**Background**

We are a small machine builder. We make finishing plant to order, each unit for a single customer: foundries and fitting makers who still grind brass tap bodies by hand. They want the dust, the noise and the risk shut away. We need an enclosed robotic grinding cell with its own dust collection, and expect to build 60 a year.

**Goals**

- Grind tap bodies of 1 kg and 110 mm across, coarse then fine, in one clamping. They are held by a hexagon 32 mm across flats and the 27.7 mm neck beside it.
- The robot carries 25 kg at a flange to ISO 9409-1-50-4-M6, so that customers can fit other tools.
- Abrasive speed of at least 25 m/s. Pressing force settable up to 100 N, and held while castings vary by 10 mm.
- At least ten parts per loading, set down 850 to 1,100 mm above the floor through an opening at least 600 mm wide.
- Draw off at least 1,500 m³/h at each grinding point. Some customers will grind aluminium, so sparks and dust must not start a fire.
- The operator changes worn abrasive without tools.
- Cost to build: under EUR 90,000.

**Constraints**

- With doors shut, and leaving out supply leads and hoses: 3.8 m wide, 4.0 m long, 2.8 m high.
- Dry mass under 4,000 kg. Customers' floors are uneven.
- Supply: 400 V three-phase, 22 kW; air at 6 bar.
- Two shifts a day, in abrasive grit.
- The enclosure holds a part thrown at the speed of the abrasive.
- ISO 14119 for guard locks, with a way out for anyone shut in. IEC 60204-1 for the electrics.

---

**What a tap body does to the cell**

A 4 kW two-pole motor gives 13.6 N m. On a 200 mm drive wheel that is 136 N of pull, at π × 0.2 × 2,800/60 = 29 m/s. At the end of a tap body, 55 mm off its axis, it twists the work with 7.5 N m. Two jaws of 500 N on hexagon flats 18.5 mm wide resist 2 × 500 × 9.2 mm = 9.2 N m by form. A part thrown at belt speed carries 0.5 × 1.03 × 29.3² = 440 J, which the guard has to stop.

**Carry the part, not the grinder**

The arm could carry the grinder to a clamped part. One belt motor alone weighs 28 kg, which is over the 25 kg payload. So the arm carries the part to fixed stations. One station would need a belt change between grits, so there are two, 760 mm apart.

**Belts that give way**

A bonded wheel would cut flats into a curved body. An abrasive belt over a rubber-tyred contact wheel follows it. The wheel rides on a slide with 20 mm of travel, pushed by a 32 mm air cylinder with 482 N at 6 bar. The belt, with 280 N in its slack side, pulls the wheel back with about 275 N, and full grinding pull adds 50 N. Some 150 N is left for pressing, set by a proportional regulator.

A second cylinder tensions the belt. The drive wheel has 105° of wrap, so at a friction of 0.3 it passes on 280 × (e^0.55 − 1) ≈ 200 N, against the 136 N needed. Lock-up valves keep the belts taut if the air fails. A button on each lets the air out for a belt change, and the belt slides off the axles' free ends. Two opposing hand knobs tilt the low roller, should the new one wander.

**Fitting 3.8 by 4.0 m**

The arm stands between the turntable at the front and the belts at the rear. The working face of the far contact wheel is 1.24 m from the J1 axis and the turntable's centre 0.91 m; the wrist reaches 1.8 m. A collector behind the cabin would make 3.45 + 0.84 = 4.29 m, which is too long. It therefore stands beside the long wall. A rubber sleeve joins the two, so each is levelled by itself on an uneven floor.

The base is welded from 160 × 80 × 5 tube on six levelling feet, with joists under the arm. Each further millimetre of skin would add about 28 m² × 7.85 = 220 kg. So tube posts carry the cabin, and 2 mm sheet only closes it.

**The arm, axis by axis**

A bought arm is the real alternative. We build our own for the price aim, from bought motors and reducers.

Take 25 kg centred 150 mm ahead of the flange.

- J1 turns about a vertical axis and lifts nothing. The belt pulls straight down, so only pressing loads J1: 150 N at the far wheel, 0.61 m to the side of the axis, asks 92 N m of its 980. A start at full reach tilts its bearing with an estimated 3,270 N m, against 3,920 allowed. Tilted over a corner, the worst of the four M16 screws on a 280 mm square then sees 3,270/(2 × 0.198) = 8.3 kN.
- J2: 25 × 9.81 × 1.9 = 466 N m, plus an estimated 950 for the links, makes about 1,420 of 1,500.
- J3: about 490 of 600 N m, links estimated.
- J4, with J5 bent square: 25 × 9.81 × 0.25 = 61 of 105 N m.
- J5: the same 61 of 63 N m. This is the tightest axis. Grinding pull at the work, 365 mm out, takes 50 N m before the tool's own weight. In the worst pose 100 N of pressing adds to it: √(136² + 100²) × 0.365 = 62 N m.
- J6: 25 N m, which alone would let a 25 kg load sit 100 mm off its axis. J5 does not allow that 150 mm ahead of the flange: 245 N × √(0.25² + 0.1²) = 66 N m.

J1 to J3 and the turntable use cycloidal reducers, J4 to J6 hollow strain wave units. The turntable takes J3's motor and reducer, more than it needs, to save a drive type.

Foot, turret and elbow are cast iron; J2 pays for the elbow's weight. Lower arm and wrist housing are A356 aluminium. The harness rises through a 44 mm bore in J1, hangs in slack bows at J2 and J3, and passes through J4. The J6 leads lie in a flat spiral round J5, and the gripper's hoses in a coil of three turns round J6.

**Sparks into water**

A dry filter would collect aluminium dust and sparks in one place. We pass the air through water instead. A hopper under each contact wheel has its own channel of 192 × 94 mm, where 1,750 m³/h runs at 27 m/s and carries the swarf. Duct and water comb lose an estimated 1,450 Pa; the 400 mm fan should give 1,550.

Wet aluminium sludge gives off hydrogen. Three slots right under the scrubber hood's roof let it out while the fan stands, and a detector watches for it.

**Doors, panes and the electrical column**

A hinged loading door would swing 880 mm into the operator's way, so it slides. Its clear opening is 696 mm. The guard panes are polycarbonate, 8 mm thick. Each guard lock has an escape release inside, and two stop buttons hang in the cell. The electrics sit in a column sealed against the grinding room. For IEC 60204-1 the air gear hangs outside it, and only its 24 V leads enter.

**Making sixty a year**

This volume pays for patterns but not for press tools. Castings are sand cast with about 2° of draft on raw faces and 3 mm of stock where they are milled. Skins, ducts and tank are laser cut and folded, so their shapes are flat panels and simple bends. Frames are sawn tube, tapped in the wall where panels screw on. Shafts and wheels are turned. Motors, reducers, guides, cylinders, controls and gripper are bought.

**Assembly and service**

Base, deck, posts and fixed skins are welded and painted first, and the sliding and service doors are hung. The pedestal is bolted down, and the arm comes on as a unit, followed by the table and both stations. The collector is pushed up to its sleeve; then come controls, wall panels and roof. Nipples and plugs serve the grease of J1 to J3 and the table. Two covers open the dust duct, and the droplet packs come out through the upper hatch.

**Check against the brief**

- Coarse and fine in one clamping: met by the layout, with two stations. Grinding is to be tested below full belt pull, because pressing and the tool's weight can otherwise take J5 past its rated torque. In the worst pose the part's own 10 N is enough for that: √(146² + 100²) × 0.365 = 65 N m. The grinding programs must therefore hold the pull to 100 N (the model sets no such limit yet), point the tool at the belt, so that pressing runs close to J5's axis, and press less on faces that need another pose. At the far side of a body's lower end, 388 mm out and 55 mm down, that asks 100 × 0.388 + 100 × 0.055 = 44 N m, and tool and part an estimated 10 more; full pull would make it 68 in all.
- Payload 25 kg: to be tested. By calculation rated torque holds it with its centre on the flange's axis, up to 150 mm ahead. J5 then has under 2 N m left for the wrist's own parts, and J2 and J3 rest on estimated link masses, which have to be worked out from the model.
- Flange: met, four M6 on a 50 mm circle.
- Abrasive speed: met, 29 m/s.
- Pressing force: about 150 N by calculation, 20 mm of travel; friction in the slides to be tested. J5 holds 100 N only below full belt pull, and less on faces where the tool can't point at the belt. To hold it everywhere, J5 needs a larger reducer or the tool must be shorter.
- Parts per loading: met, 12.
- Loading height: met, 959 mm at the tray. Opening: met, 696 mm.
- Extraction: to be tested with the wheel hoods on; the fan has only 100 Pa in hand, and their loss, still to be calculated, comes out of it. If it is more, the fan must grow. Fire safety: missed while the contact wheels have no hoods, and to be tested with them. The model below still lacks them, and can't be released without them.
- Abrasive change without tools: met, also if the new belt has to be tracked. The low roller's plate has a hand knob on each side of its pivots, because a screw in place of either would need a hex key.
- Size: met, 3.34 × 3.56 × 2.51 m with air gear, shoes and beacon.
- Dry mass: 3,400 kg estimated, to be weighed.
- Uneven floors: not shown. The cabin has six levelling feet, whose travel has to be set against the customers' floors; how uneven these are is still to be asked. The collector stands on fixed shoes; steel shims of 1, 2 and 5 mm are to level it, but aren't in the model yet.
- Power: about 20 kW at 400 V, to be tested. Only one belt grinds at a time: it and the fan draw some 4.7 kW each, the idling belt about 1, and robot, table and 24 V supply 8 + 1.5 + 0.5. Air: met, 100 N of pressing at full belt pull takes (275 + 50 + 100)/482 × 6 = 5.3 of the 6 bar.
- Two shifts in grit: bearings are sealed and hoods cover the cylinders, but the belt slides' rails lie open and need covers; life to be tested.
- Thrown part: to be tested. The side pane is glued straight on its panel, like the others on their frames: a 2 mm rubber trim under it would leave only 6 mm between the 8 mm clamping bars, and make it the weak place.
- Noise: not shown. The skins have no lining and the rear roof has open air slots. The buyer has to name a limit, and the level outside has to be measured against it.
- ISO 14119 and IEC 60204-1: designed for, to be tested.
- Cost: not costed. The parts list has to be priced against the EUR 90,000, and our arm against a bought one. The shared table drive, three equal 4 kW motors, sand castings and folded sheet serve it.

Known trade-off: the turntable has no screen, so loading stops the cell.

Still open: the contact wheels have no hoods, only hoppers below. Aluminium dust that misses a hopper settles in the cabin, where a spark can light it, so each wheel needs a hood that is open only at the work and opens by hand for a belt change; the room this leaves the arm has to be worked out. A jammed belt can pull with 200 N, or 11 N m at the work, against 9.2 by form and an estimated 2.4 by friction. That leaves too little in hand, so the gripper needs more force. The arm can reach the walls, so the controller needs safe zones to hold it off; its specification doesn't name them yet.

design.py (build123d, millimetres) builds the pieces and their assembly, and ends with product, the parts list, where each made piece names the folder of its shop programs. Its other words: bodies: what moves as one, the first standing still; joins: how the copies of a body hold; joints: a tree, each at 0 in the pose drawn; stops: copies that meet at the end of a range; couples: gears, screws, belts and cables; cables: drawn only; order: each copy with the way it comes from, and how far; show: about six seconds of the product at work; bends: pressed aside as the other moves; yearly: how many are made in a year; spec: the ratings, loads, sizes and flows of such a product; drives: what moves each axis; tools: tool points with their payload. Part 1 of 9:

FILE: design.py
"""Enclosed robotic grinding cell: cabin, six-axis arm, turntable, two belt stations and a wet dust collector."""

import math
from bisect import bisect
from collections import namedtuple
from functools import cache
from itertools import accumulate

from build123d import *


# ---------------------------------------------------------------- standards

PITCH = {3: 0.5, 4: 0.7, 5: 0.8, 6: 1, 8: 1.25, 10: 1.5, 12: 1.75, 16: 2, 20: 2.5, 22: 1.5, 24: 3}  # M22 is the fine thread of panel fittings
TAP_DRILL = {3: 2.5, 4: 3.3, 5: 4.2, 6: 5, 8: 6.8, 10: 8.5, 12: 10.2, 16: 14, 20: 17.5, 22: 20.5, 24: 21}
CLEAR = {3: 3.4, 4: 4.5, 5: 5.5, 6: 6.6, 8: 9, 10: 11, 12: 13.5, 16: 17.5}
CAP_HEAD = {3: 5.5, 4: 7, 5: 8.5, 6: 10, 8: 13, 10: 16, 12: 18, 16: 24}
COUNTERBORE = {4: 8, 5: 9.5, 6: 11, 8: 14.5, 12: 20, 16: 25}
HEX_KEY = {3: 2.5, 4: 3, 5: 4, 6: 5, 8: 6, 10: 8, 12: 10, 16: 14}
BUTTON_HEAD = {4: (7.6, 2.2), 5: (9.5, 2.75)}
NUT = {5: (8, 4.7), 8: (13, 6.8), 12: (18, 10.8), 24: (36, 21.5)}
KEYS = {11: (4, 1.8), 14: (5, 2.3), 22: (6, 2.8), 28: (8, 3.3)}  # DIN 6885: width, depth in the hub
BEARING_6204, BEARING_6805, BEARING_6906 = (20, 47, 14), (25, 37, 7), (30, 47, 9)
WAVE_WASHER_47, WAVE_WASHER_37 = (39.2, 46.6, 0.6, 2.2), (31, 36.6, 0.4, 1.7)  # bore, outside, sheet, working height
DOWEL_SLIP = 0.03  # a dowel is tight in one piece, and its hole in the other is reamed this much over
SLIP, WIDE_SLIP, GRIP = 0.04, 0.15, 0.02  # a pilot is this much under its bore, or under a milled seat; a bearing this much over its seat
DRAFT, FACE_DRAFT, STOCK = 2, 1.1, 3  # castings: degrees on raw and on machined faces, and machining allowance
SKIN = 2  # sheet of the cabin
GAP = 3  # between panels
PANE = 8  # the guard's polycarbonate has to hold a part thrown at belt speed, 440 J
BUTTON_HOLE = 22.3  # IEC 60947-5-1
Gland = namedtuple("Gland", "d thread spanner high hexagon nut cable")
POWER_GLAND = Gland(32, 8, 36, 31, 7.4, 4, 20)  # EN 62444
RUBBER_GRIP = 0.4  # a grommet or plug is this much over its hole

# ---------------------------------------------------------------- sizes of base and cabin

LEFT, RIGHT, HEIGHT, CORNER_R = -1040, 1100, 2300, 120
LENGTH = 3450
BASE_Z, BASE_TUBE, BASE_IN, BASE_SEAM, DECK_T = 85, (80, 160, 5), 30, 1108, 5
BASE_TOP = BASE_Z + BASE_TUBE[1]
DECK_TOP = BASE_TOP + DECK_T
DECK_SEAM = 2280
CROSS_RAILS = (500, BASE_SEAM, 1460, DECK_SEAM, 2950)
PAD_T, TABLE_PAD = 20, (50, 50, 10)
JOIST_SPANS = [(a + BASE_TUBE[0] / 2, b - BASE_TUBE[0] / 2) for a, b in zip(CROSS_RAILS, CROSS_RAILS[1:4])]  # they spread the arm's tilting moment over four cross rails
FOOT_PAD = (135, 200, 40)
FEET = ((1002, 256), (1002, 3200), (600, 1460), (-972, 600), (-972, 1800), (-972, 3200))
DUCT_X, DUCT_TUBE, DUCT_END, DUCT_PORTS, PORT_D = -402, (140, 60, 3), 2990, (300, 2745), 60
VENT_COVER, VENT_COVER_AT, JACK_COVER, JACK_COVER_AT = (84, 64), (-40, 191), (70, 108), (497, 179)
LASHING_HOLES, DRAIN_HOLE = ((186, 166), (252, 166)), (1970, 198)

POST, ROOF_TUBE, HEADER_TUBE = (50, 50, 5), (50, 100, 5), (100, 40, 5)  # walls that take an M5 thread
FRONT_CAP_TUBE = (*ROOF_TUBE[:2], 3)
EAVES = HEIGHT - ROOF_TUBE[1]
POST_L, POST_R, POST_BACK = LEFT + POST[0] / 2, RIGHT - SKIN - POST[0] / 2, LENGTH - POST[0] / 2
LOCK_POST, HINGE_POST, SIDE_POST = 1134, 2051, 2738
COLUMN_POST, HANGER_Y = 85, 200
LEFT_PITCH, REAR_PITCH, LEFT_DEPTH, LIP_SCREW = 806, (POST_R - POST_L) / 2, 70, 12
WALL_FLANGE, WALL_PLAY = 25, 1
WALL_SCREW_Z = (330, 925, 1525, 2120)
ROOF_SEAMS, ROOF_IN = (1150, 2300), 12
SIDE_WINDOW, SIDE_WINDOW_Z = (600, 790), 1455

SILL, DADO, FASCIA, JAMB_Y, REVEAL, RETURN = 572, 753, 1944, 1004, 60, 40
COLUMN_X, COLUMN_BACK, COLUMN_KNEE, COLUMN_BELLY, COLUMN_HIP = 214, 451, 1200, 678, 995
WINDOW_IN, WINDOW_X, WINDOW_JOG, WINDOW_END, WINDOW_BORDER, GLASS_X, GLASS_END = 8, 298, 78, 140, 62, 355, 98
PANEL_SCREW_Z = (807, 1353, 1895)
E_STOP_Z, BUTTON_Z, BUTTON_PITCH, JAMB_BUTTON_X = 1029, 943, 66, 1068
LEGEND, LEGEND_Z = (40, 364, 1), 898

SLIDER_X, SLIDER_Y, SLIDER_Z, SLIDER_DEPTH, SLIDER_TRAVEL = 1035, (150, 1030), (560, 1942), 25, 700  # the open door leaves 34 for the fingers between handle and jamb
SLIDER_TOP, DOOR_GUIDE, DOOR_GUIDE_Y = 90, (4, 20), (160, 1100)
SLIDER_WINDOW, SLIDER_WINDOW_AT, WINDOW_R, PANE_LAP = (646, 1192), (620, 1252), 35, 25
GLAZING_L, GLAZING_BAR, GLAZING_PLAY, GLAZING_T, GLAZING_PITCH = 480, 16, 2, 3, 200  # strips clamp each pane from inside
CLOSING_POST, CLOSING_SCREW_X, CLOSING_SEAL = (60, 8), 1068, (12, 16)
HANDLE_AT, HANDLE_L = (265, 1167), 160
RAIL_W, RAIL_H, GUIDE_H, CARRIAGE, CARRIAGE_STEEL, CARRIAGE_SCREWS = 20, 17.5, 30, (77.5, 44), 50, (18, 16)  # profile rail 20
HEADER_X, HEADER_Y, CARRIAGE_Y, DOOR_RAIL_L, DOOR_RAIL_PITCH = 998, 50, (250, 930), 1520, 120  # the rail runs on 31 past each carriage
# At each end the door meets a rubber buffer squarely: with its rear edge, and with a lug under its top. Its 3 J at 0.5 m/s press a buffer in 8.5 with 700 N,
# which leaves 25 between handle and jamb.
BUFFER, BUFFER_DROP, DOOR_STOP, DOOR_STOP_SCREWS, STRIKER = (30, 30), 58, (80, 8, 36), (20, 44), (990, 168)  # a stop is 36 of angle 80 x 8

DOOR_Y, DOOR_DEPTH, DOOR_WINDOW, HINGE_Z, DOOR_LATCH_Y = (1173, 2017), 22, (570, 973), (890, 1746), 1222
HINGE_LEAF, HINGE_AXIS, HINGE_SCREWS = (48, 50, 6), 8, (32, 13)
LATCH, LATCH_SCREWS, CAM_BACK, LATCH_KEY_Y, LATCH_BUTTON_Y = (36, 136, 9), 50, 28, -34, -60
SENSOR, SENSOR_SCREWS, LOCK_H, BELT_SENSOR_H = (80, 20), 30, 40, 25
ACTUATOR_H, ACTUATOR_SEAT, TAPPED_PAD_T, DOOR_LUG, LOCK_Y, LOCK_Z = 21, 11.5, 5, (46, 8), 230, 1650
# ISO 14119: whoever is shut in has a release on each guard lock, a lever on the service door's latch, and a stop button by the door and by the drive wheels
RELEASE_D, INSIDE_LEVER, STOP_BOX, STOP_BOX_EARS, INSIDE_STOP_Z = 28, (18, 100, 10), (68, 52), 44, (1450, 1550)
RELEASE_STEM = ((0, -8), (12, -8), (12, -5), (8, -5), (8, 0))  # its collar keeps the release in the lock's case

CABINET_X, CABINET_DEPTH, CABINET_LATCH, PIVOT_IN = (-1035, 211), 26, (145, 1243), 13
CABINET_SWING, PIVOT_THREAD, PIVOT_SHOULDER, PIVOT_HOLE, PIVOT_ACCESS = 108, 13, 10, 10.3, 17
LAND_W, LAND_X, DOOR_GASKET, GASKET_IN = 50, (-985, 170), (12, 27), (38, 21, 17)  # the gasket lies so far from the door's hinge side, latch side and ends
# A frame of tube is welded in the door, so that under the gasket's push its corners give 0.6 of the 3 by which it is squeezed
DOOR_TUBE, DOOR_FRAME_X, DOOR_FRAME_Z = (30, 50, 2), (-880, 80), (310, 2138)
REEL, REEL_AT, REEL_EAR, OUTLET_AT = (260, 80), (-700, 640), 145, (300, 600)
FIELD, FIELD_AT, FIELD_R, FIELD_DEPTH, FIELD_FLANGE = (538, 1332), (-237, 1151), 55, 40, 20
FAN_X, FAN_Z, FAN_SIDE, FAN_HOLE, FAN_SCREWS = (-375, -115), 1912, 170, 125, (79, 60)
PANEL, PANEL_Z, MONITOR, MONITOR_Z = (344, 386, 24), 1580, (440, 296, 32), 1219
CONTACT_BLOCK, BLOCK_ROOM = (30, 40, 45), 50  # a block passes through the field and the panel's case
PENDANT_AT, PENDANT_T = (22, 750), 36
LAMP_AT, LAMP_D, LAMP_H = (960, 180), 55, 208

# Inside the column
BACKPLATE, BACKPLATE_AT, BACKPLATE_DEPTH = (1000, 900, 4), (-400, 1690), 30
Device = namedtuple("Device", "w h d places fins", defaults=[0])
INVERTER, TABLE_DRIVE, POWER_SUPPLY = Device(140, 260, 170, [(x, 260) for x in (-390, -210, -30)], 80), Device(90, 220, 180, [(140, 260)], 60), Device(110, 125, 120, [(300, 260)])
BREAKER, CONTACTOR, SAFETY_RELAY = Device(105, 160, 90, [(-410, -50)]), Device(55, 90, 100, [(-280, -50), (-200, -50)]), Device(90, 100, 115, [(-100, -50)])
STANDSTILL, RESISTOR = Device(45, 100, 115, [(400, 260), (460, 260)]), Device(30, 160, 60, [(420, -50), (465, -50)])
PLC, TERMINALS = Device(220, 100, 80, [(80, -50)]), Device(480, 50, 45, [(-220, -310)])
BOARD, BOARD_AT, BOARD_SCREWS, BOARD_R, STANDOFF_H = (100, 70, 1.6), (330, -50), (45, 30), 2, 10
BOARD_EDGE, BOARD_INPUTS, BOARD_OUTPUTS = 27, {"supply": -30, "signals": 15}, {"fans": -34, "beacon": -17, "lamps": 0, "valve": 34}
CONTROLLER, CONTROLLER_AT, CONTROLLER_BOLTS = (440, 440, 580), (-713, 360), (238, 190)
HARNESS_PORT, TABLE_PORT, SUPPLY_PORT, COLLECTOR_PORT, LID_PORT = (-200, 330), (560, 400), (330, 1020), (2900, 440), (110, 276)
SMALL_PORT_D, MAIN_SWITCH_AT, MAIN_SWITCH = 40, (300, 1300), (70, 70, 90)
LOOM_D, LOOM_Z, LOOM_OUT, CLAMP_EAR = 24, (1150, 1900), 95, 5.5
ACCESS_D, ACCESS_X, PENDANT_LEAD, FIELD_PORT_D, SINGLE_LEAD = 70, 160, 7, 20, 10  # a plugged hole behind the latch lets its cam be screwed on
# IEC 60204-1, 11.2.2: the air gear hangs on a panel outside the left wall. Only its 24 V leads enter the cabinet; the hoses go straight into the cell
AIR_PANEL, AIR_PANEL_AT, AIR_PANEL_DEPTH = (440, 260, 4), (740, 1400), 30
VALVE_ISLAND, AIR_UNIT, AIR_UNIT_AT, AIR_UNIT_EARS, BOWL = Device(200, 90, 70, [(-90, 0)]), (130, 60, 60), (120, 20), 39, (44, 95)
VALVE_PORTS, AIR_PORT = ((390, 1560), (390, 1640)), (850, 420)
AIR_LEADS = {name: (6, 9 * (k % 3) - 9, 9 * (k // 3) - 4.5) for k, name in enumerate(("air 1", "air 2", "air 3", "air 4", "grip 1", "grip 2"))}
# The leads that leave the cabinet: diameter, and place in their sealing insert
LID_LEADS = {name: (d, 10 * (k % 4) - 15, 12 * (k // 4) - 12) for k, (name, d) in enumerate(
    [("beacon", 6), ("lamp 1", 6), ("lamp 2", 6), ("sliding lock", 5), ("service lock", 5), ("jamb stop", 5), *[(f"button {n}", 5) for n in range(1, 5)],
     ("inside stop 1", 5), ("inside stop 2", 5)])}
DECK_LEADS = {"belt 1": (10, -11, -12), "belt 2": (10, 0, -12), "fan": (10, 11, -12),
              "break 1": (4, -17, 4), "break 2": (4, -10, 4), "earth": (5, -5, 14), "detector": (5, 3, 14), "valve": (5, 10, 4), "level": (5, 17, 4)}
HARNESS_LEADS = {"power": (22, 11, 0), "signals": (16, -13, 0)}

# ---------------------------------------------------------------- sizes of the turntable

TABLE_X, TABLE_Y, TABLE_TOP, DISC_D, DISC_T, DISC_GAP = 554, 745, (640, 660), 600, 15, 3
TABLE_FRAME, TABLE_FRAME_Y, TABLE_TUBE, TABLE_H, TABLE_FOOT = (660, 440), 683, (60, 60, 4), 678, (70, 560, 10)
GEAR_PLATE, GEAR_PLATE_R, GEAR_PLATE_HOLES, TABLE_MOTOR_TURN, DISC_PILOT = (240, 380, 25), 15, (95, 140), 15, 2
TRAY, TRAY_OUT, TRAY_SCREW = (160, 400, 8), 142, 185
INDEX_HOLE = (0, 140)  # a pin through disc and gear plate gives the table its zero
NEST, NEST_X, NEST_Y = (37, 111.5), 40, (-125, 0, 125)  # a tap body lies in each on the flats of its two hexagons
APRON, APRON_Y, APRON_T, APRON_WINDOW, APRON_RING, APRON_SPOKE, BOSS_D = 500, 713, 3, (376, 350), 170, 50, 104
APRON_LINER = (440, 480)
BAY_DEPTH = 48  # the panels stand so far back between the legs

# ---------------------------------------------------------------- sizes of a belt station
# Measured from the contact wheel: x to the rear, y up, z along its axle

STATION_X, CONTACT_Y, CONTACT_Z = (-350, 410), 2435, 1312
CONTACT_D, CORE_D, IDLER_D, DRIVE_D, WHEEL_W, BELT_W, BELT_T = 200, 170, 120, 200, 110, 100, 1.5
TOP_IDLER, LOW_ROLLER, ROLLER_D = (295, 448), (100, -422), 70
DRIVE_WHEEL, DRIVE_WEB_Z = (692, -62), 15 - WHEEL_W / 2  # for a belt of 2750
PLATE_FACE, PLATE_T = -105, 15
SLIDE_T, SLIDE_X, SLIDE_W, SLIDE_CARRIAGE, SLIDE_RAIL, FLOAT_TRAVEL, TENSION_TRAVEL = 15, (-30, 170), 60, 115, (130, 140), 20, 40
STAND_X, STAND_Z, STAND_T, STAND_BOLTS, GUSSET_X, GUSSET = (355, 855), (-330, -10), 20, 30, (450, 760), (200, 600, 10)
# The tensioner stands in mid-stroke. Its 480 N give the belt's slack side 280 N, with which the drive wheel passes on 200 N; the motor gives 136.
# It rises 13 when the float is pushed right back, and trips the sensor at 20, once the belt has broken.
TENSION_RISE, BREAK_RISE, SENSOR_GAP, STATION_PORT = 24, 20, 3, (420, 90)
# A lock-up valve on its cylinder shuts the air in when the feed falls away, so the belt coasts down taut: even with the float gone back, 3 bar are left.
LOCK_UP, FITTING_H = (22, 30), 14
# A hood keeps the grit off each cylinder and its rod: length, width, height, and where it begins on the float and on the tensioner
SLIDE_HOOD, SLIDE_HOOD_X, HOOD_FOOT, HOOD_SCREWS = (110, 150, 140), (190, 165), 22, (35, 87)
# The low roller rocks on two spherical washers, in the plane of the belt's pull; two knobs pull against each other to set it, and so steer the belt
TRACK_X, TRACK_W, TRACK_ANGLE, TRACK_PIVOTS, TRACK_PULL, TRACK_HOLE, ROCKER = (-100, 100), 100, 70, 36, 80, 46, (8.4, 17, 5.6)
TRACK_KNOB = (70, 55)
MOTOR_FLANGE, MOTOR_FLANGE_T, MOTOR_PCD, MOTOR_HOLE, MOTOR_SPIGOT, MOTOR_SHAFT, MOTOR_SHAFT_L, MOTOR_L = 250, 14, 215, 14.5, 180, 28, 60, 332  # IEC 112M B5
DUST_Y, DUST_X, DUST_H, DUST_FLANGE = (2310, 2700), (-480, 1170), 100, (30, 4)
# A splitter gives each hopper a channel of its own, 192 x 94, in which 1750 m3/h run at 27 m/s and carry the swarf
DUCT_LID_T, SPLITTER_X, CLEAN_OUT, CLEAN_OUT_X, CLEAN_OUT_LAP = 4, (260, 460), (200, 320), (560, 1250), 20
SLEEVE_L, SLEEVE_T, SLEEVE_LIP, BAND = 150, 3, 8, (12, 1)  # the sleeve lets the cabin be levelled beside the collector
HOPPER_X, HOPPER_Y, HOPPER_H, HOPPER_THROAT = (-104, 145), (2350, 2670), 450, 160
HOPPER_LIP, HOPPER_EAR = (2240, 400), (2290, 2480, 505)  # the sides rise beside the stream of sparks

# ---------------------------------------------------------------- sizes of the dust collector
# Measured from its near rear corner, on its floor plate

TANK_X, TANK_Y, TANK_Z, TANK_T = 1280, 2180, 33, 3
TANK_W, TANK_L, TOWER_W, WING_Y, BASIN_H, TOWER_H, TANK_R, RIM_H, LID_T = 840, 1245, 515, 1005, 317, 2142, 50, 26, 4
SHOE_X, SHOE_W, SHOE = (112, 708), 125, ((105, 95), (80, 230))
PIPE_COVER_X, PIPE_COVER, PIPE_LIP, PIPE_X, PIPE_OUT, PIPE_D, PIPE_Z, PIPE_BEND = 323, (137, 98), 24, (286, 361), 60, 32, (229, 1400), 50
HATCH_Y, UPPER_HATCH, UPPER_HATCH_Z, LOWER_HATCH, LOWER_HATCH_Z = 533, (840, 390), 1322, (785, 752), 493
SIGHT, SIGHT_EAR, UPPER_PULL, LOWER_PULL, PULL, HATCH_LAP, HATCH_T = (696, 592), (122, 204), 248, 326, (30, 115), 30, 5
SIGHT_LAP = 15
DETECTOR_AT, WING_HOLES = (490, 1847), ((782, 637, 30), (661, 360, 8), (706, 360, 8))
EYE_BLOCK, EYES = (50, 40), ((28, 28), (487, 75), (812, 1036), (812, 1217), (28, 1217))
# At 3500 m3/h the duct loses 700 Pa and the comb 750. The water, filled to WATER, then stands 80 higher behind the comb and 70 lower in the
# open basin, where it still covers the edge at SLUDGE_GAP by 60. The fan gives 1550 Pa at that flow.
WATER, SLUDGE_GAP, COMB, COMB_NOTCH = 180, 50, (170, 250), 46
# Three vents right under the hood's roof let the sludge's hydrogen out while the fan stands: with the duct as its inlet, the draught carries off
# 6 litres an hour at a quarter of the explosive limit. While the fan runs they draw in 2% of its air, so that no dust leaves by them.
HOOD_TOP, HOOD_VENT, HOOD_VENT_PITCH = 880, (40, 8), 500
# The vented wing stands at the basin's level. While the fan runs, its middle switch works the fill valve, and the low and the high one stop the cell.
# The overflow lies 25 under the duct's mouth.
LEVELS, OVERFLOW, OVERFLOW_BORE = ((555, WATER - 100), (600, WATER - 70), (555, WATER - 40)), (600, WATER + 15), 16
FITTING_PAD, FITTING_PAD_AT = (110, 175, 10), (580, 137.5)
LEDGE, SEPARATOR_Z, PACK, PACK_Y, MOTOR_DECK_Z, MOTOR_DECK_T = (40, 5, 1100), 960, (488, 395, 130), (252, 648, 1044), 1720, 15
# On the motor's deck, bolted along both ledges and braced to the fan deck, motor and rotor have their lowest mode near 100 Hz, twice the running speed
MOTOR_DECK_BOLTS, BRACE_OUT = (-220, -75, 75, 220), 270
TANK_BOSS, BOSS_COLLAR, BOSS_THREAD = (10, 15), (16, 2), 10  # blind, so that no screw opens the tank
FOAM, FITTING_SEAL, SEAL_SQUEEZED = (8, 3), (22, 30, 2), 1.6  # the bosses' collars stop the foam at two thirds
IMPELLER_D, IMPELLER_EYE, BLADE_H, BLADES, BLADE_L, BLADE_PCD, IMPELLER_T, FAN_HUB = 400, 250, 90, 8, 104, 316, 3, (60, 59)
BLADE_LEAN, FAN_GAP = 45, 3  # the blades lean backward
# The hub's spigot centres the back, and the blades' tabs set the blades and the shroud. Once welded, the rotor is balanced on a mandrel
# in two planes to ISO 21940 G6.3 (0.02 off centre, 12 N), by grinding the rims of back and shroud.
HUB_SPIGOT, BLADE_TAB, TAB_PLAY = 44, 40, 0.2
FAN_DECK_Z = MOTOR_DECK_Z + MOTOR_DECK_T - FAN_HUB[1] - 2 * IMPELLER_T - BLADE_H - FAN_GAP - TANK_T

# ---------------------------------------------------------------- sizes of the arm

ARM_X, ARM_Y = -200, 1260
J2_OUT, J2_UP = 150, 500
LOWER_ARM, J4_UP, FOREARM, FLANGE_OUT = 790, 220, 835, 100
LEAN = 10  # the lower arm leans back

# Bought drive units
Servo = namedtuple("Servo", "square length flange pcd screw spigot spigot_h shaft shaft_l")
SERVO_2KW = Servo(130, 177, 14, 145, 8, 110, 6, 22, 55)
SERVO_3KW = SERVO_2KW._replace(length=205)
SERVO_1500W = SERVO_2KW._replace(length=163)
SERVO_400W = Servo(60, 126, 6, 70, 5, 50, 3, 14, 30)
SERVO_250W = SERVO_400W._replace(length=110, shaft=11)
Cycloid = namedtuple("Cycloid", "od flange body height pcd count screw spigot out out_pcd out_count out_screw input ratio")
CYCLOID_120C = Cycloid(250, 30, 205, 72, 228, 8, 12, 180, 176, 140, 8, 12, 70, 36.75)  # its main bearing takes 3920 N m; a start at full reach tilts it with 3270
CYCLOID_160N = Cycloid(238, 30, 192, 98, 214, 12, 12, 180, 160, 120, 12, 12, 36, 145)
CYCLOID_60N = Cycloid(183, 25, 148, 70, 166, 12, 8, 136, 124, 96, 8, 10, 36, 121)
CYCLOID_SPIGOT_H, CYCLOID_PROUD, CYCLOID_DOWEL = 6, 8, (8, 24)
Wave = namedtuple("Wave", "od flange pcd count screw body depth out_z length bore shaft out out_pcd out_count out_screw input in_pcd in_screw ratio pilot")
WAVE_32 = Wave(147, 11, 132, 12, 5, 115, 32.5, 25, 65.5, 36, 44, 97, 72, 12, 5, 54, 45, 4, 80, 50)
WAVE_25 = Wave(115, 9, 102, 12, 4, 90, 27.5, 21, 55.5, 29, 35, 76, 50, 8, 4, 42, 35.5, 3, 80, 38)
WAVE_20 = Wave(95, 8, 84, 12, 3, 74, 25.5, 19, 51.5, 21, 26, 62, 46, 8, 4, 34, 27.5, 3, 50, 32)
# J1 to J3 and the table's reducer run in grease. It goes in at a nipple beside the motor and out at a plug in the reducer's rim; the J1 gears' room has a second plug as its vent.
# An O-ring lies in a recess round each motor's and each reducer's spigot, squeezed by 23%.
GREASE_THREAD, GREASE_OUT, GREASE_RIM_Z = (10, 1, 8), 75, 17  # M10 x 1; nipples and plugs seal in their taper threads
O_CORD, O_RECESS = 3, (4, 2.3)
WAVE_RECESS, WAVE_SPIGOT, WAVE_DOWEL = 4, 3, (4, 10)

# Pedestal and foot
ARM_PAD, PEDESTAL_SIDE, PEDESTAL_H, PEDESTAL_BOLTS = 500, 460, 39, 400
FOOT_SIDE, FOOT_FLANGE, FOOT_BOLTS, FOOT_H, FOOT_D, FOOT_TOP_D, FOOT_WALL, FOOT_WEB = 340, 24, 280, 170, 300, 250, 12, 22
FOOT_SPOT = 40  # spot face under each bolt
FOOT_DOWEL, FOOT_DOWEL_AT, DOWEL_SLOT = (12, 40), (100, 150), (2, 22)  # the second dowel stands in a slot, so much longer than wide and so deep, and only clocks the foot
MASTER_HOLES = (100, 200)  # they take the fixture in which the tool flange is pinned to zero all six axes
SOCKET_OUT, SOCKET_Z, SOCKET_BOSS, SOCKET_WINDOW, SOCKET_PLATE, SOCKET_SCREWS, SOCKET_PITCH = 176, 75, (164, 145), (96, 88, 70), (150, 124, 5), (67, 54), 46
CONNECTOR, CONNECTOR_CUT_OUT, CONNECTOR_SCREWS, CONNECTOR_H = (43, 113, 5.5), (35, 86), (16, 51.5), 100  # heavy-duty connector, size 16B
CABLE_TUBE_D, CABLE_TUBE_BORE = 50, 44
TURRET_LEADS = {"J1": (10, 0, -14), "J2": (10, 0, 14)}  # diameter, and place in the harness's section

# Turret and J1 gears
TURRET_Z = FOOT_H + CYCLOID_120C.height
TURRET_D, TURRET_DISC, J1_SEAT, GEAR_ROOM, PINION_ROOM = 280, 58, 70, 40, 52
CABLE_TUBE_TOP = TURRET_Z + TURRET_DISC + 6
SHOULDER_D, J2_FACE, J2_MOTOR_FACE, SHOULDER_WALL = 252, 57, 65, 20
MODULE, PINION_TEETH, WHEEL_TEETH, BACKLASH, GEAR_FACE, GEAR_Z = 2, 21, 74, 0.15, 20, 12
PINION_FACE, PINION_HUB, PINION_FLOOR, J1_GREASE = 22, (36, 12), 9, (10, 78, TURRET_DISC - 1)
J1_MOTOR_OUT = MODULE * (PINION_TEETH + WHEEL_TEETH) / 2
J1_INPUT_HEAD, J1_INPUT_PCD, J1_INPUT_BORE, J1_WHEEL_BORE, J1_WHEEL_PILOT = 96, 82, 56, 52, 3
J1_SEAL = (50, 72, 8)

# Lower arm: x along it, y toward the rear, z outward from the parting
LOWER_ROWS = [(-134, -134, 134, -60, 66, 5), (20, -133, 136, -60, 66, 5), (145, -114, 152, -60, 68, 4.5), (260, -86, 166, -60, 70, 3.8), (370, -63, 168, -60, 70, 3.4),
              (480, -47, 154, -56, 68, 3.3), (640, -56, 126, -47, 62, 3.6), (730, -94, 107, -43, 58, 4.5), (775, -103, 103, -43, 58, 5), (893, -103, 103, -43, 58, 5)]
LOWER_ROOM = [(72, -104, 122, -49, 55, 4.4), (145, -102, 141, -51, 59, 4.3), (260, -76, 157, -52, 62, 3.7), (370, -53, 160, -52, 62, 3.3), (480, -38, 146, -48, 60, 3.2),
              (620, -43, 121, -40, 55, 3.4), (680, -60, 107, -36, 51, 3.8), (732, -72, 92, -33, 48, 4.2)]
LOWER_PARTING, LOWER_SEAT, LOWER_WEB, HUB_DISH = 165, -10, 8, 56
LOWER_PORTS, LOWER_PORT_D = ((255, 40), (600, 42)), 44  # the harness goes in and out here
LOWER_BUSH_Z = (-60.5, -51)
HUB_RING_W, HUB_RING_T = 30, 5  # a steel ring spreads the screws' 55 kN each to 120 MPa on the casting
Hub = namedtuple("Hub", "x gear bore cap cap_pcd face top")
J2_HUB, J3_HUB = Hub(0, CYCLOID_160N, 190, 218, 204, 57, 68), Hub(LOWER_ARM, CYCLOID_60N, 136, 162, 149, 51, 60)

# Elbow: x along the forearm, z toward its axis
ELBOW_SIDE, ELBOW_R, ELBOW_HALF, J3_COVER_SEAT = 208, 52, 85, 60
J3_SEAT, J3_SEAT_D, J3_WELL, J3_WELL_R, J3_GEAR_WALL = 20, 170, 178, 50, 24
NECK, NECK_HALF, NECK_ROOM, NECK_WAY = ((96, 66, 34), (132, 178, 62)), 56, ((98, 78, 24), (130, 168, 48)), (70, 70, 15)
J3_COVER_FLANGE, J3_COVER_SCREWS, J3_COVER_BOX, J3_COVER_R, J3_COVER_END, COVER_WALL = (202, 8), 162, 160, 30, 204, 4.5
NOSE_D, NOSE_START, NOSE_END, NOSE_BORE = 156, 60, 209, 122
ELBOW_CAP_L, ELBOW_CAP_PCD, ELBOW_CAP_SEAT, CAP_RIM_T = 55, 136, 6, 8
CAP_RIM, CAP_CROWN = ((0, 0, 77), (48, 90, 20), (-48, 90, 20)), ((0, 0, 40), (15, 89, 17), (-15, 89, 17))  # the cap runs down from the nose to the barrel
CAP_ROUNDING = ((0.86, 0), (0.94, 1), (0.98, 3), (1, 7))  # share of the way from rim to crown, and how far the edge rolls in there
CAP_PORT_D, INSERT_GRIP = LOWER_PORT_D, 2
# The leads of the arm's harness: diameter, and place in its section
ELBOW_LEADS = {"J3": (8, 10, 10), "J4": (6, -9.5, -9.5), "J4 brake": (4, 9, -9)}
WRIST_LEADS = {"J5 power": (5.5, 3, 5.2), "J5 encoder": (4.5, 3, -5.2), "J6 power": (5.5, -3, -5.2), "J6 encoder": (4.5, -3, 5.2), "air 1": (4, 6, 0), "air 2": (4, -6, 0), "jaw sensor": (4, 0, 0)}

# J4 cartridge, measured from the reducer's seat
J4_FLANGE_T, J4_BACK, J4_FLOOR = 6, -112, -96
STATOR_D, STATOR_BORE, STATOR_Z, STACK, ROTOR_BORE, AIR_GAP = 100, 72, -76, 20, 58, 0.6
J4_HUB_END, J4_SHAFT_END, J4_SHAFT_BORE, J4_FLATS, J4_FLATS_L = -80, -158, 24, 28, 48
J4_BEARING_Z, J4_TAIL_ROOM = J4_FLOOR - BEARING_6906[2], BEARING_6906[0] + 1
BRAKE_D, BRAKE_L, BRAKE_PCD, ENCODER_D, ENCODER_L, ENCODER_PCD = 92, 26, 80, 64, 18, 54
GUIDE_D, GUIDE_BORE, GUIDE_L = 22, 20, 210
FOREARM_HUB_T, FOREARM_HUB_D, FOREARM_D, FOREARM_END = 16, 146, 136, 575
FOREARM_PCD, FOREARM_BORE, FOREARM_PILOT, FOREARM_SEAT = 120, 102, (104, 3), 9  # the screws at both ends run in the tube's wall
SHROUD_BORE, SHROUD_L = FOREARM_HUB_D + 2, WAVE_32.out_z + FOREARM_HUB_T  # the J4 housing runs on over reducer and hub, flush with the nose
FOREARM_START = NOSE_END + J4_FLANGE_T + WAVE_32.out_z + FOREARM_HUB_T

# Wrist, measured from its centre; the drive side is +y
WRIST_BACK, WRIST_STEP, J5_SWING = FOREARM_END - FOREARM, -232, 140
# Housing, cheeks and covers share one skin: x, half its height, its width on the support and on the drive side, and how full its section is
WRIST_ROWS = [(-272, 69, 69, 69, 2), (-260, 69, 69, 69, 2), (-232, 71, 82, 85, 2.3), (-205, 74, 103, 109, 2.8), (-175, 77, 114, 123, 3.1), (-120, 80, 118, 126, 3.2), (0, 82, 118, 126, 3.2)]
WRIST_NOSE = (-104, 40)  # behind these corners the housing is cut back, so that the tool can swing right round
WRIST_BORE, J5_ROOM, WRIST_BOLT_ANGLE, WRIST_BOLT_SEAT = 70, (-190, -113, -38, 38), 23, 55
HAND_HALF, HAND_BACK, HAND_NECK, HAND_ROOM, HAND_CAP_END, HAND_CAP_SCREWS = 42, -45, 50, (72, 68), -90, (20, 38)
HAND_CAP, CAP_CHAMFER = (39, 34, 12), 3
DRIVE_FACE, DRIVE_CHEEK_T, SUPPORT_FACE, SUPPORT_CHEEK_T = HAND_HALF + WAVE_25.out_z, 27, -50, 16
COVER_SEAT, COVER_BOSS, CHEEK_BORE = 8, 14, 13
# Under the support cover the J6 leads lie side by side in a flat spiral round the J5 axis, which opens and closes as the hand turns; the hoses cross over it
SPIRAL_R, SPIRAL_BEND, SPIRAL_STEPS, SPIRAL_Y, HOSE_Y = (42, 52), 17.5, 9, {"J6 power": -79, "J6 encoder": -85}, -92
CHEEK_PORT_X, HOSE_PORT_D, HOSE_PITCH = -177, 20, 5
CHEEK_DOWEL, CHEEK_DOWELS = (5, 20), ((-152, 52), (-152, -52))  # they line the two J5 bearings up
CHEEK_SCREWS = ((-208, 28), (-172, 51), (-133, 51))  # each with its twin below the axis
COVER_SCREWS = ((-206, 0), (-45, -58), (-45, 58))
J5_MOTOR_X, J5_MOTOR_SEAT, PULLEY_TEETH, PULLEY_D, PULLEY_W, J5_BELT_W = -150, 82, 36, 56.2, 15, 10  # HTD 5M
J5_PLATE, J5_PLATE_SCREWS, J5_SETTING = (66, 86, 6), (20, 37.5), 4  # the motor slides on its plate to tension the belt
J6_MOTOR_SEAT, TRUNNION_D, TRUNNION_PILOT, TRUNNION_SCREWS, TRUNNION_T, TRUNNION_BORE = 27, 84, 60, (33, 14), 6, 16
TOOL_FLANGE_D, TOOL_FLANGE_T, TOOL_PCD, TOOL_RECESS = 63, 12, 50, 31.5  # ISO 9409-1-50-4-M6
J6_SEAT = FLANGE_OUT - TOOL_FLANGE_T - WAVE_20.out_z

# Gripper, measured from the tool flange
ADAPTER_D, ADAPTER_T, GRIPPER, GRIPPER_SCREWS = 100, 100, (116, 60, 55), (34, 22)
ADAPTER_FLARE, ADAPTER_SEAT = (58, 87), 60  # its neck is as slim as the flange, and passes the wrist housing at the ends of J5's swing
JAW_IN, JAW_L, JAW_W, JAW_PROUD, JAW_STROKE, JAW_SCREWS = 12, 44, 24, 3, 10, (35, 49)
JAW_SPARE = 2  # the work stops each jaw this far short of its own stop
FINGER_L, FINGER_FOOT, FINGER_T, GRIP_L, COLLAR, WORK_NECK = 80, 12, 12, 26, (8, 4), 27.7
# The slots' floors bear on the flats of the work's hexagon, 18.5 wide: 500 N a jaw hold 9.2 N m by form and 2.4 more by friction, against the belt's 7.5.
COLLAR_PLAY, NECK_PLAY = 0.3, 0.1  # beside the hexagon, and across the round seats that keep the neck from tilting


# ---------------------------------------------------------------- features

CUT = Mode.SUBTRACT
HERE, FLIP = (Location(),), Rot(180, 0, 0)
EAST, WEST, BACK, FRONT, UP, DOWN = (1, 0, 0), (-1, 0, 0), (0, 1, 0), (0, -1, 0), (0, 0, 1), (0, 0, -1)


def facing(origin, z, x=None):
    """A place at origin whose z axis points along z."""
    return Location(Plane(origin, x_dir=x or (BACK if abs(z[0]) > 0.5 else EAST), z_dir=z))


def ring(pcd, count, z=0, start=0, on=Location()):
    """Places on a bolt circle."""
    return [on * Rot(0, 0, start + k * 360 / count) * Pos(pcd / 2, 0, z) for k in range(count)]


def grid(xs, ys, z=0, on=Location()):
    return [on * Pos(x, y, z) for x in xs for y in ys]


def both(half, middle=0):
    return (middle - half, middle + half)


def spread(first, last, count):
    return [first + k * (last - first) / (count - 1) for k in range(count)]


def within(place, others):
    """The other places, as seen from a piece that stands at place."""
    return [place.inverse() * other for other in others]


def block(x0, x1, y0, y1, z0, z1, at=HERE, mode=Mode.ADD):
    with Locations(*[place * Pos((x0 + x1) / 2, (y0 + y1) / 2, (z0 + z1) / 2) for place in at]):
        Box(abs(x1 - x0), abs(y1 - y0), abs(z1 - z0), mode=mode)


def boss(d, z0, z1, at=HERE, mode=Mode.ADD):
    with Locations(*[place * Pos(0, 0, (z0 + z1) / 2) for place in at]):
        Cylinder(d / 2, abs(z1 - z0), mode=mode)


def hole(d, z0, z1, at=HERE):
    boss(d, z0, z1, at, CUT)


def tap(d, top, depth, at=HERE):
    """Blind threads that run down from top, with their core holes."""
    hole(d, top, top - depth, at)
    hole(TAP_DRILL[d], top, top - depth - 2 * PITCH[d], at)


def lead_in(d, top, at=HERE, size=0.5):
    """A chamfer at the mouth of a bore."""
    with Locations(*[place * Pos(0, 0, top - size / 2) for place in at]):
        Cone(d / 2, d / 2 + size, size, mode=CUT)


def o_ring_recess(d, at):
    """Round the mouth of a bore d, which runs down from each place."""
    hole(d + 2 * O_RECESS[0], -O_RECESS[1], 0, at)


def dowel_hole(d, top, depth, at=HERE):
    """Blind reamed holes that run down from top, with the drilled rest under them."""
    hole(d, top, top - depth, at)
    hole(round(d - 0.2, 1), top, top - depth - 1, at)


def sink(d, top, at):
    """A clearance hole with a countersink for an ISO 10642 head."""
    hole(CLEAR[d], top, top - 3 * d, at)
    lead_in(CLEAR[d], top, at, (2.24 * d - CLEAR[d]) / 2)


def turn(*profile, at=HERE, mode=Mode.ADD):
    """Revolves corners (diameter, z) about z; a third number chamfers the corner."""
    corners = [Vector(p[0] / 2, 0, p[1]) for p in profile]
    points = []
    for k, (corner, p) in enumerate(zip(corners, profile)):
        neighbours = (corners[k - 1], corners[(k + 1) % len(corners)])
        points += [corner + (other - corner).normalized() * p[2] for other in neighbours] if len(p) > 2 else [corner]
    for place in at:
        revolve(Face(Wire.make_polygon(points)).moved(place), Axis.Z.located(place), mode=mode)


def rounded_path(points, closed=False):
    """Lines through points (x, y); a third number rounds the corner."""
    corners = [Vector(p[0], p[1]) for p in points]
    edges, ends = [], []
    for k, (corner, p) in enumerate(zip(corners, points)):
        if len(p) > 2 and p[2]:
            a, b = ((other - corner).normalized() for other in (corners[k - 1], corners[(k + 1) % len(corners)]))
            half = math.radians(a.get_angle(b)) / 2
            start, end = (corner + way * (p[2] / math.tan(half)) for way in (a, b))
            edges.append(Edge.make_three_point_arc(start, corner + (a + b).normalized() * (p[2] / math.sin(half) - p[2]), end))
            ends.append((start, end))
        else:
            ends.append((corner, corner))
    pairs = zip(ends, ends[1:] + ends[:1] if closed else ends[1:])
    return edges + [Edge.make_line(a[1], b[0]) for a, b in pairs if (a[1] - b[0]).length > 1e-6]


def outline(*points):
    return Face(Wire(rounded_path(points, closed=True)))


def window(x0, x1, y0, y1, r=0):
    return outline((x0, y0, r), (x1, y0, r), (x1, y1, r), (x0, y1, r))


def square(side, r):
    return window(*both(side / 2), *both(side / 2), r)


def wrap(*circles, grow=0):
    """The face inside a band laid anticlockwise round circles (x, y, r)."""
    wheels = [(Vector(x, y), r + grow) for x, y, r in circles]
    normals = []
    for (a, ra), (b, rb) in zip(wheels, wheels[1:] + wheels[:1]):
        normals.append(math.atan2((b - a).Y, (b - a).X) - math.acos((ra - rb) / (b - a).length))
    on = lambda wheel, angle: wheel[0] + Vector(math.cos(angle), math.sin(angle)) * wheel[1]
    edges = []
    for k, wheel in enumerate(wheels):
        start, sweep = normals[k - 1], (normals[k] - normals[k - 1]) % math.tau
        edges.append(Edge.make_three_point_arc(*(on(wheel, start + f * sweep) for f in (0, 0.5, 1))))
        edges.append(Edge.make_line(on(wheel, normals[k]), on(wheels[(k + 1) % len(wheels)], normals[k])))
    return Face(Wire(edges))


def slab(face, z0, z1, at=HERE, mode=Mode.ADD):
    """Extrudes a face from z0 to z1."""
    for place in at:
        extrude(face.moved(place * Pos(0, 0, z0)), z1 - z0, dir=Plane(place).z_dir, mode=mode)


def section_of(path, t):
    """A folded section: the metal lies left of the path; a third number is a bend's inside radius."""
    corners = [Vector(p[0], p[1]) for p in path]
    lefts = [Vector(a.Y - b.Y, b.X - a.X).normalized() for a, b in zip(corners, corners[1:])]
    near, far = [], []
    for k, (corner, p) in enumerate(zip(corners, path)):
        a, b = lefts[max(k - 1, 0)], lefts[min(k, len(lefts) - 1)]
        r, bend = p[2] if len(p) > 2 else t, a.cross(b).Z
        other = corner + (a + b) * (t / (1 + a.dot(b)))
        near.append((corner.X, corner.Y, (r + t * (bend > 0)) * (abs(bend) > 1e-9)))
        far.append((other.X, other.Y, (r + t * (bend < 0)) * (abs(bend) > 1e-9)))
    return outline(*near, *far[::-1])


def fold(path, t, z0, z1, at=HERE):
    slab(section_of(path, t), z0, z1, at)


ALONG_X = (facing((0, 0, 0), EAST, BACK),)  # sketches in (y, z)
ALONG_Y = (facing((0, 0, 0), FRONT, EAST),)  # sketches in (x, z)


def pan(w, h, depth, t=SKIN, top=None):
    """A panel with its face on z = 0 and four edges folded to -z."""
    x, y = w / 2, h / 2
    fold([(x, -depth), (x, 0), (-x, 0), (-x, -depth)], t, 2 * t - y, y - 2 * t, ALONG_Y)
    fold([(y, -(top or depth)), (y, 0), (-y, 0), (-y, -depth)], t, 2 * t - x, x - 2 * t, ALONG_X)


def box_tube(size, length, mitres=(0, 0)):
    """Tube (w along y, h along z, wall) from x = 0; a mitre of 1 is long on the -y side."""
    w, h, wall = size
    slab(window(*both(w / 2), *both(h / 2), 2 * wall), 0, length, ALONG_X)
    slab(window(*both(w / 2 - wall), *both(h / 2 - wall), wall), 0, length, ALONG_X, CUT)
    for end, way, mitre in zip((0, length), (1, -1), mitres):
        if mitre:
            slab(outline((end, -w / 2), (end + way * w, w / 2), (end, w / 2)), -h, h, mode=CUT)


def drafted(circles, z0, z1, at, edge=6):
    """A cast wall round circles, parted on z = 0, with draft both ways and rounded edges."""
    for height in (z0, z1):
        with BuildPart() as half:
            extrude(wrap(*circles) if len(circles) > 1 else Face(Wire.make_circle(circles[0][2])).moved(Pos(*circles[0][:2])), abs(height), dir=UP, taper=DRAFT)
            fillet(half.faces().sort_by(Axis.Z)[-1].edges(), edge)
        add((half.part if height > 0 else half.part.mirror(Plane.XY)).moved(at))


def keyway(d, z0, z1, at=HERE):
    width, deep = KEYS[d]
    block(0, d / 2 + deep, *both(width / 2), z0, z1, at, CUT)


def shaft_key(d, z0, z1):
    width, deep = KEYS[d]
    block(0, d / 2 + deep - 0.3, *both(width / 2 - 0.02), z0, z1)


def spur_teeth(teeth):
    """An involute gear's outline, with a tooth on the x axis."""
    pitch, angle = MODULE * teeth / 2, math.radians(20)
    base, root, tip = pitch * math.cos(angle), pitch - 1.25 * MODULE, pitch + MODULE
    involute = lambda a: math.tan(a) - a
    half = lambda r: (math.pi * MODULE / 2 - BACKLASH) / (2 * pitch) + involute(angle) - involute(math.acos(min(base / r, 1)))
    at = lambda r, a: Vector(r * math.cos(a), r * math.sin(a))
    radii, step, edges = spread(max(base, root), tip, 5), math.tau / teeth, []
    for middle in (k * step for k in range(teeth)):
        for side in (-1, 1):
            edges.append(Edge.make_spline([at(r, middle + side * half(r)) for r in radii]))
            if root < base:
                edges.append(Edge.make_line(at(root, middle + side * half(base)), at(base, middle + side * half(base))))
        edges.append(Edge.make_three_point_arc(*(at(tip, middle + f * half(tip)) for f in (-1, 0, 1))))
        edges.append(Edge.make_three_point_arc(at(root, middle + half(root)), at(root, middle + step / 2), at(root, middle + step - half(root))))
    return Face(Wire(edges))


def cast_section(x, y0, y1, z0, z1, n, slope):
    """A full, rounded outline across X at x, parted on z = 0; both halves lean in by slope."""
    y, half, edges = (y0 + y1) / 2, (y1 - y0) / 2, []
    for high in (z1, z0):
        lean = min(slope * abs(high), 0.6 * half)
        turns = [k * math.pi / 400 for k in range(401)]
        rise = [abs(math.sin(t)) ** (2 / n) if 0 < k < 400 else 0 for k, t in enumerate(turns)]
        fine = [Vector(x, y + (half - lean * r) * math.copysign(abs(math.cos(t)) ** (2 / n), math.cos(t)), high * r) for t, r in zip(turns, rise)]
        run = [0, *accumulate((b - a).length for a, b in zip(fine, fine[1:]))]
        spots = [(bisect(run, s := run[-1] * k / 12) - 1, s) for k in range(1, 12)]
        points = [fine[0], *(fine[i] + (fine[i + 1] - fine[i]) * ((s - run[i]) / (run[i + 1] - run[i])) for i, s in spots), fine[-1]]
        ways = [Vector(0, -lean, way * high).normalized() * (run[-1] / 12) for way in (1, -1)]
        edges.append(Edge.make_spline(points, ways, parameters=list(range(13)), scale=False))
    return Wire(edges)

def barrel_end(row, depth):
    """Rows that close an end as a barrel about z, narrowing at its tip for draft."""
    x, y0, y1, z0, z1, n = row
    y, rows = (y0 + y1) / 2, []
    for f in (0.12, 0.2, 0.3, 0.4, 0.5, 0.6, 0.7, 0.8, 0.87, 0.93, 0.97, 0.99, 1):
        fz = 1 - (1 - f) ** 4 * 1.3
        rows.append((x + depth * (1 - math.sqrt(1 - f * f)), y + (y0 - y) * f, y + (y1 - y) * f, z0 * fz, z1 * fz, n))
    return rows


def even_rows(rows):
    """Rows at even steps, on curves that pass through the given ones and never overshoot them."""
    steps = [math.hypot(b[0] - a[0], max(abs(v - u) for u, v in zip(a[1:5], b[1:5]))) for a, b in zip(rows, rows[1:])]
    rates = [[(v - u) / h for u, v in zip(a, b)] for a, b, h in zip(rows, rows[1:], steps)]
    slopes = [rates[0], *([2 * p * q / (p + q) if p * q > 0 else 0 for p, q in zip(a, b)] for a, b in zip(rates, rates[1:])), rates[-1]]
    out = []
    for s in spread(0, sum(steps), min(max(round(sum(steps) / 15), 20), 40)):
        k = 0
        while k < len(steps) - 1 and s > steps[k]:
            s, k = s - steps[k], k + 1
        t, h = s / steps[k], steps[k]
        out.append([(1 + 2 * t) * (1 - t) ** 2 * a + t * (1 - t) ** 2 * h * p + t * t * (3 - 2 * t) * b + t * t * (t - 1) * h * q for a, b, p, q in zip(rows[k], rows[k + 1], slopes[k], slopes[k + 1])])
    return out


def sculpted(rows, start, end):
    """A smooth body along X through rows (x, y0, y1, z0, z1, fullness), with a barrel at each end."""
    rows = even_rows(barrel_end(rows[0], start) + list(rows[1:-1]) + barrel_end(rows[-1], -end)[::-1])
    near = [(rows[max(k - 1, 0)], rows[min(k + 1, len(rows) - 1)]) for k in range(len(rows))]
    steep = [min(math.hypot(1, max(abs(b[1] - a[1]), abs(b[2] - a[2])) / (b[0] - a[0])), 4) for a, b in near]
    return Solid.make_loft([cast_section(*row, math.tan(math.radians(DRAFT)) * s) for row, s in zip(rows, steep)])


# ---------------------------------------------------------------- standard parts

def hexagon(across):
    return outline(*[(across / math.sqrt(3) * math.cos(k * math.pi / 3), across / math.sqrt(3) * math.sin(k * math.pi / 3)) for k in range(6)])


@cache
def cap_screw(d, length):
    with BuildPart() as screw:
        turn((0, -length), (d, -length, 0.1 * d), (d, 0), (CAP_HEAD[d], 0), (CAP_HEAD[d], d, 0.1 * d), (0, d))
        slab(hexagon(HEX_KEY[d]), 0.45 * d, d, mode=CUT)
    return screw.part


@cache
def button_screw(d, length):
    head, high = BUTTON_HEAD[d]
    with BuildPart() as screw:
        turn((0, -length), (d, -length, 0.1 * d), (d, 0), (head, 0), (head, 0.15 * high), (0.8 * head, 0.65 * high), (0.45 * head, high), (0, high))
        slab(hexagon(HEX_KEY[d] - 1), 0.4 * high, high, mode=CUT)
    return screw.part


@cache
def sunk_screw(d, length):
    with BuildPart() as screw:
        turn((0, -length), (d, -length, 0.1 * d), (d, -0.62 * d), (2.24 * d, 0), (0, 0))
        slab(hexagon(0.6 * d), -0.4 * d, 0, mode=CUT)
    return screw.part


@cache
def set_screw(d, length):
    with BuildPart() as screw:
        turn((0, -length), (d, -length, 0.12 * d), (d, 0), (0, 0))
        slab(hexagon(d / 2), -0.45 * d, 0, mode=CUT)
    return screw.part


@cache
def nut(d):
    across, high = NUT[d]
    with BuildPart() as part:
        slab(hexagon(across), 0, high)
        hole(d, 0, high)
    return part.part


@cache
def sleeve(bore, outside, high):
    """A washer, a bearing's ring or a seal, standing on z = 0."""
    with BuildPart() as part:
        boss(outside, 0, high)
        hole(bore, 0, high)
    return part.part


def inner_ring(size):
    bore, outside, wide = size
    return sleeve(bore, bore + 0.32 * (outside - bore), wide)


def outer_ring(size):
    bore, outside, wide = size
    return sleeve(bore + 0.32 * (outside - bore) + 0.2, outside, wide)


def wave_washer(size):
    bore, outside, t, high = size
    rim = lambda d: Edge.make_spline([(d / 2 * math.cos(a), d / 2 * math.sin(a), (high - t) / 2 * (1 + math.cos(3 * a))) for a in spread(0, math.tau, 37)[:-1]], periodic=True)
    with BuildPart() as washer:
        extrude(Face.make_surface_from_curves(rim(bore), rim(outside)), t, dir=UP)
    return washer.part


@cache
def o_ring(d):
    with BuildPart() as seal:
        Torus((d + O_CORD) / 2, O_CORD / 2)
    return seal.part


def make_grease_nipple():
    d, _, long = GREASE_THREAD
    with BuildPart() as nipple:
        turn((0, -long), (d, -long, 0.6), (d, 0), (7, 0), (7, 4), (4.6, 6), (6.5, 9), (6.5, 10), (4, 12), (0, 12))
        slab(hexagon(11), 0, 4)
    return nipple.part


def make_grease_plug():
    d, _, long = GREASE_THREAD
    with BuildPart() as plug:
        turn((0, -long), (d, -long, 0.6), (d, 0), (0, 0))
        slab(hexagon(5), -4, 0, mode=CUT)
    return plug.part


@cache
def dowel(d, length):
    with BuildPart() as pin:
        turn((0, 0), (d, 0, 0.1 * d), (d, length, 0.1 * d), (0, length))
    return pin.part


# ---------------------------------------------------------------- places on base and cabin

def heading(x, y, z, angle):
    return Pos(x, y, z) * Rot(0, 0, angle)


def upright(x, y, side=WEST, z=DECK_TOP):
    return facing((x, y, z), side, UP)


def on_right(y, z, x=RIGHT):
    return facing((x, y, z), EAST)


def on_front(x, z, y=0):
    return facing((x, y, z), FRONT)


def middle(pair):
    return (pair[0] + pair[1]) / 2


def extent(pair):
    return pair[1] - pair[0]


BASE_W, BASE_MID, BASE_RIGHT, BASE_BACK = BASE_TUBE[0], BASE_Z + BASE_TUBE[1] / 2, RIGHT - BASE_IN, LENGTH - BASE_IN
FRONT_RAIL_AT = heading(LEFT, BASE_IN + BASE_W / 2, BASE_MID, 0)
SHORT_RAIL_AT = heading(BASE_RIGHT - BASE_W / 2, BASE_IN + BASE_W, BASE_MID, 90)
LONG_RAIL_AT = heading(BASE_RIGHT - BASE_W / 2, BASE_SEAM + GAP / 2, BASE_MID, 90)
CABLE_DUCT_AT = heading(DUCT_X, BASE_IN + SKIN, BASE_Z - DUCT_TUBE[1] / 2, 90)
VENT_COVER_ON, JACK_COVER_ON = on_front(*VENT_COVER_AT, BASE_IN), on_right(*JACK_COVER_AT, BASE_RIGHT)
BASE_COVER_SCREWS = grid(both(VENT_COVER[0] / 2 - 9), [0], SKIN, VENT_COVER_ON) + grid([0], both(JACK_COVER[1] / 2 - 9), SKIN, JACK_COVER_ON)
DECKS_AT = [Pos(LEFT, y, BASE_TOP) for y in (SKIN, BASE_SEAM, DECK_SEAM)]
DECK_W = RIGHT - SKIN - LEFT
DECK_PORTS = grid([DUCT_X], DUCT_PORTS, DECK_TOP)

ROOF_W, ROOF_MID = ROOF_TUBE[0], EAVES + ROOF_TUBE[1] / 2
ROOF_RIGHT_AT, ROOF_LEFT_AT = heading(RIGHT - ROOF_W / 2, CORNER_R, ROOF_MID, 90), heading(LEFT + ROOF_W / 2, LENGTH, ROOF_MID, -90)
ROOF_FRONT_AT = heading(LEFT, ROOF_W / 2, ROOF_MID, 0)
ROOF_BEAMS_AT = [heading(LEFT + ROOF_W, y, ROOF_MID, 0) for y in ROOF_SEAMS]
ROOF_SPANS = ((ROOF_IN, ROOF_SEAMS[0] - 1), (ROOF_SEAMS[0] + 1, ROOF_SEAMS[1] - 1), (ROOF_SEAMS[1] + 1, LENGTH - ROOF_IN))
ROOF_SHEETS_AT = [Pos(LEFT + ROOF_IN, span[0], HEIGHT) for span in ROOF_SPANS]
ROOF_SCREWS = grid((LEFT + ROOF_W / 2, RIGHT - ROOF_W / 2), [y for span in ROOF_SPANS for y in spread(span[0] + 150, span[1] - 150, 3)], HEIGHT + SKIN)
WORK_LAMPS_AT = [facing((0, y, EAVES), DOWN) for y in ROOF_SEAMS]
WORK_LAMP_SCREWS = [at for lamp in WORK_LAMPS_AT for at in grid(both(315), [0], 4, lamp)]
BEACON_AT = Pos(*LAMP_AT, HEIGHT + SKIN)

WALL_H, WALL_MID = EAVES - BASE_TOP, (EAVES + BASE_TOP) / 2
LEFT_POSTS = [POST_BACK - k * LEFT_PITCH for k in (3, 2, 1)]
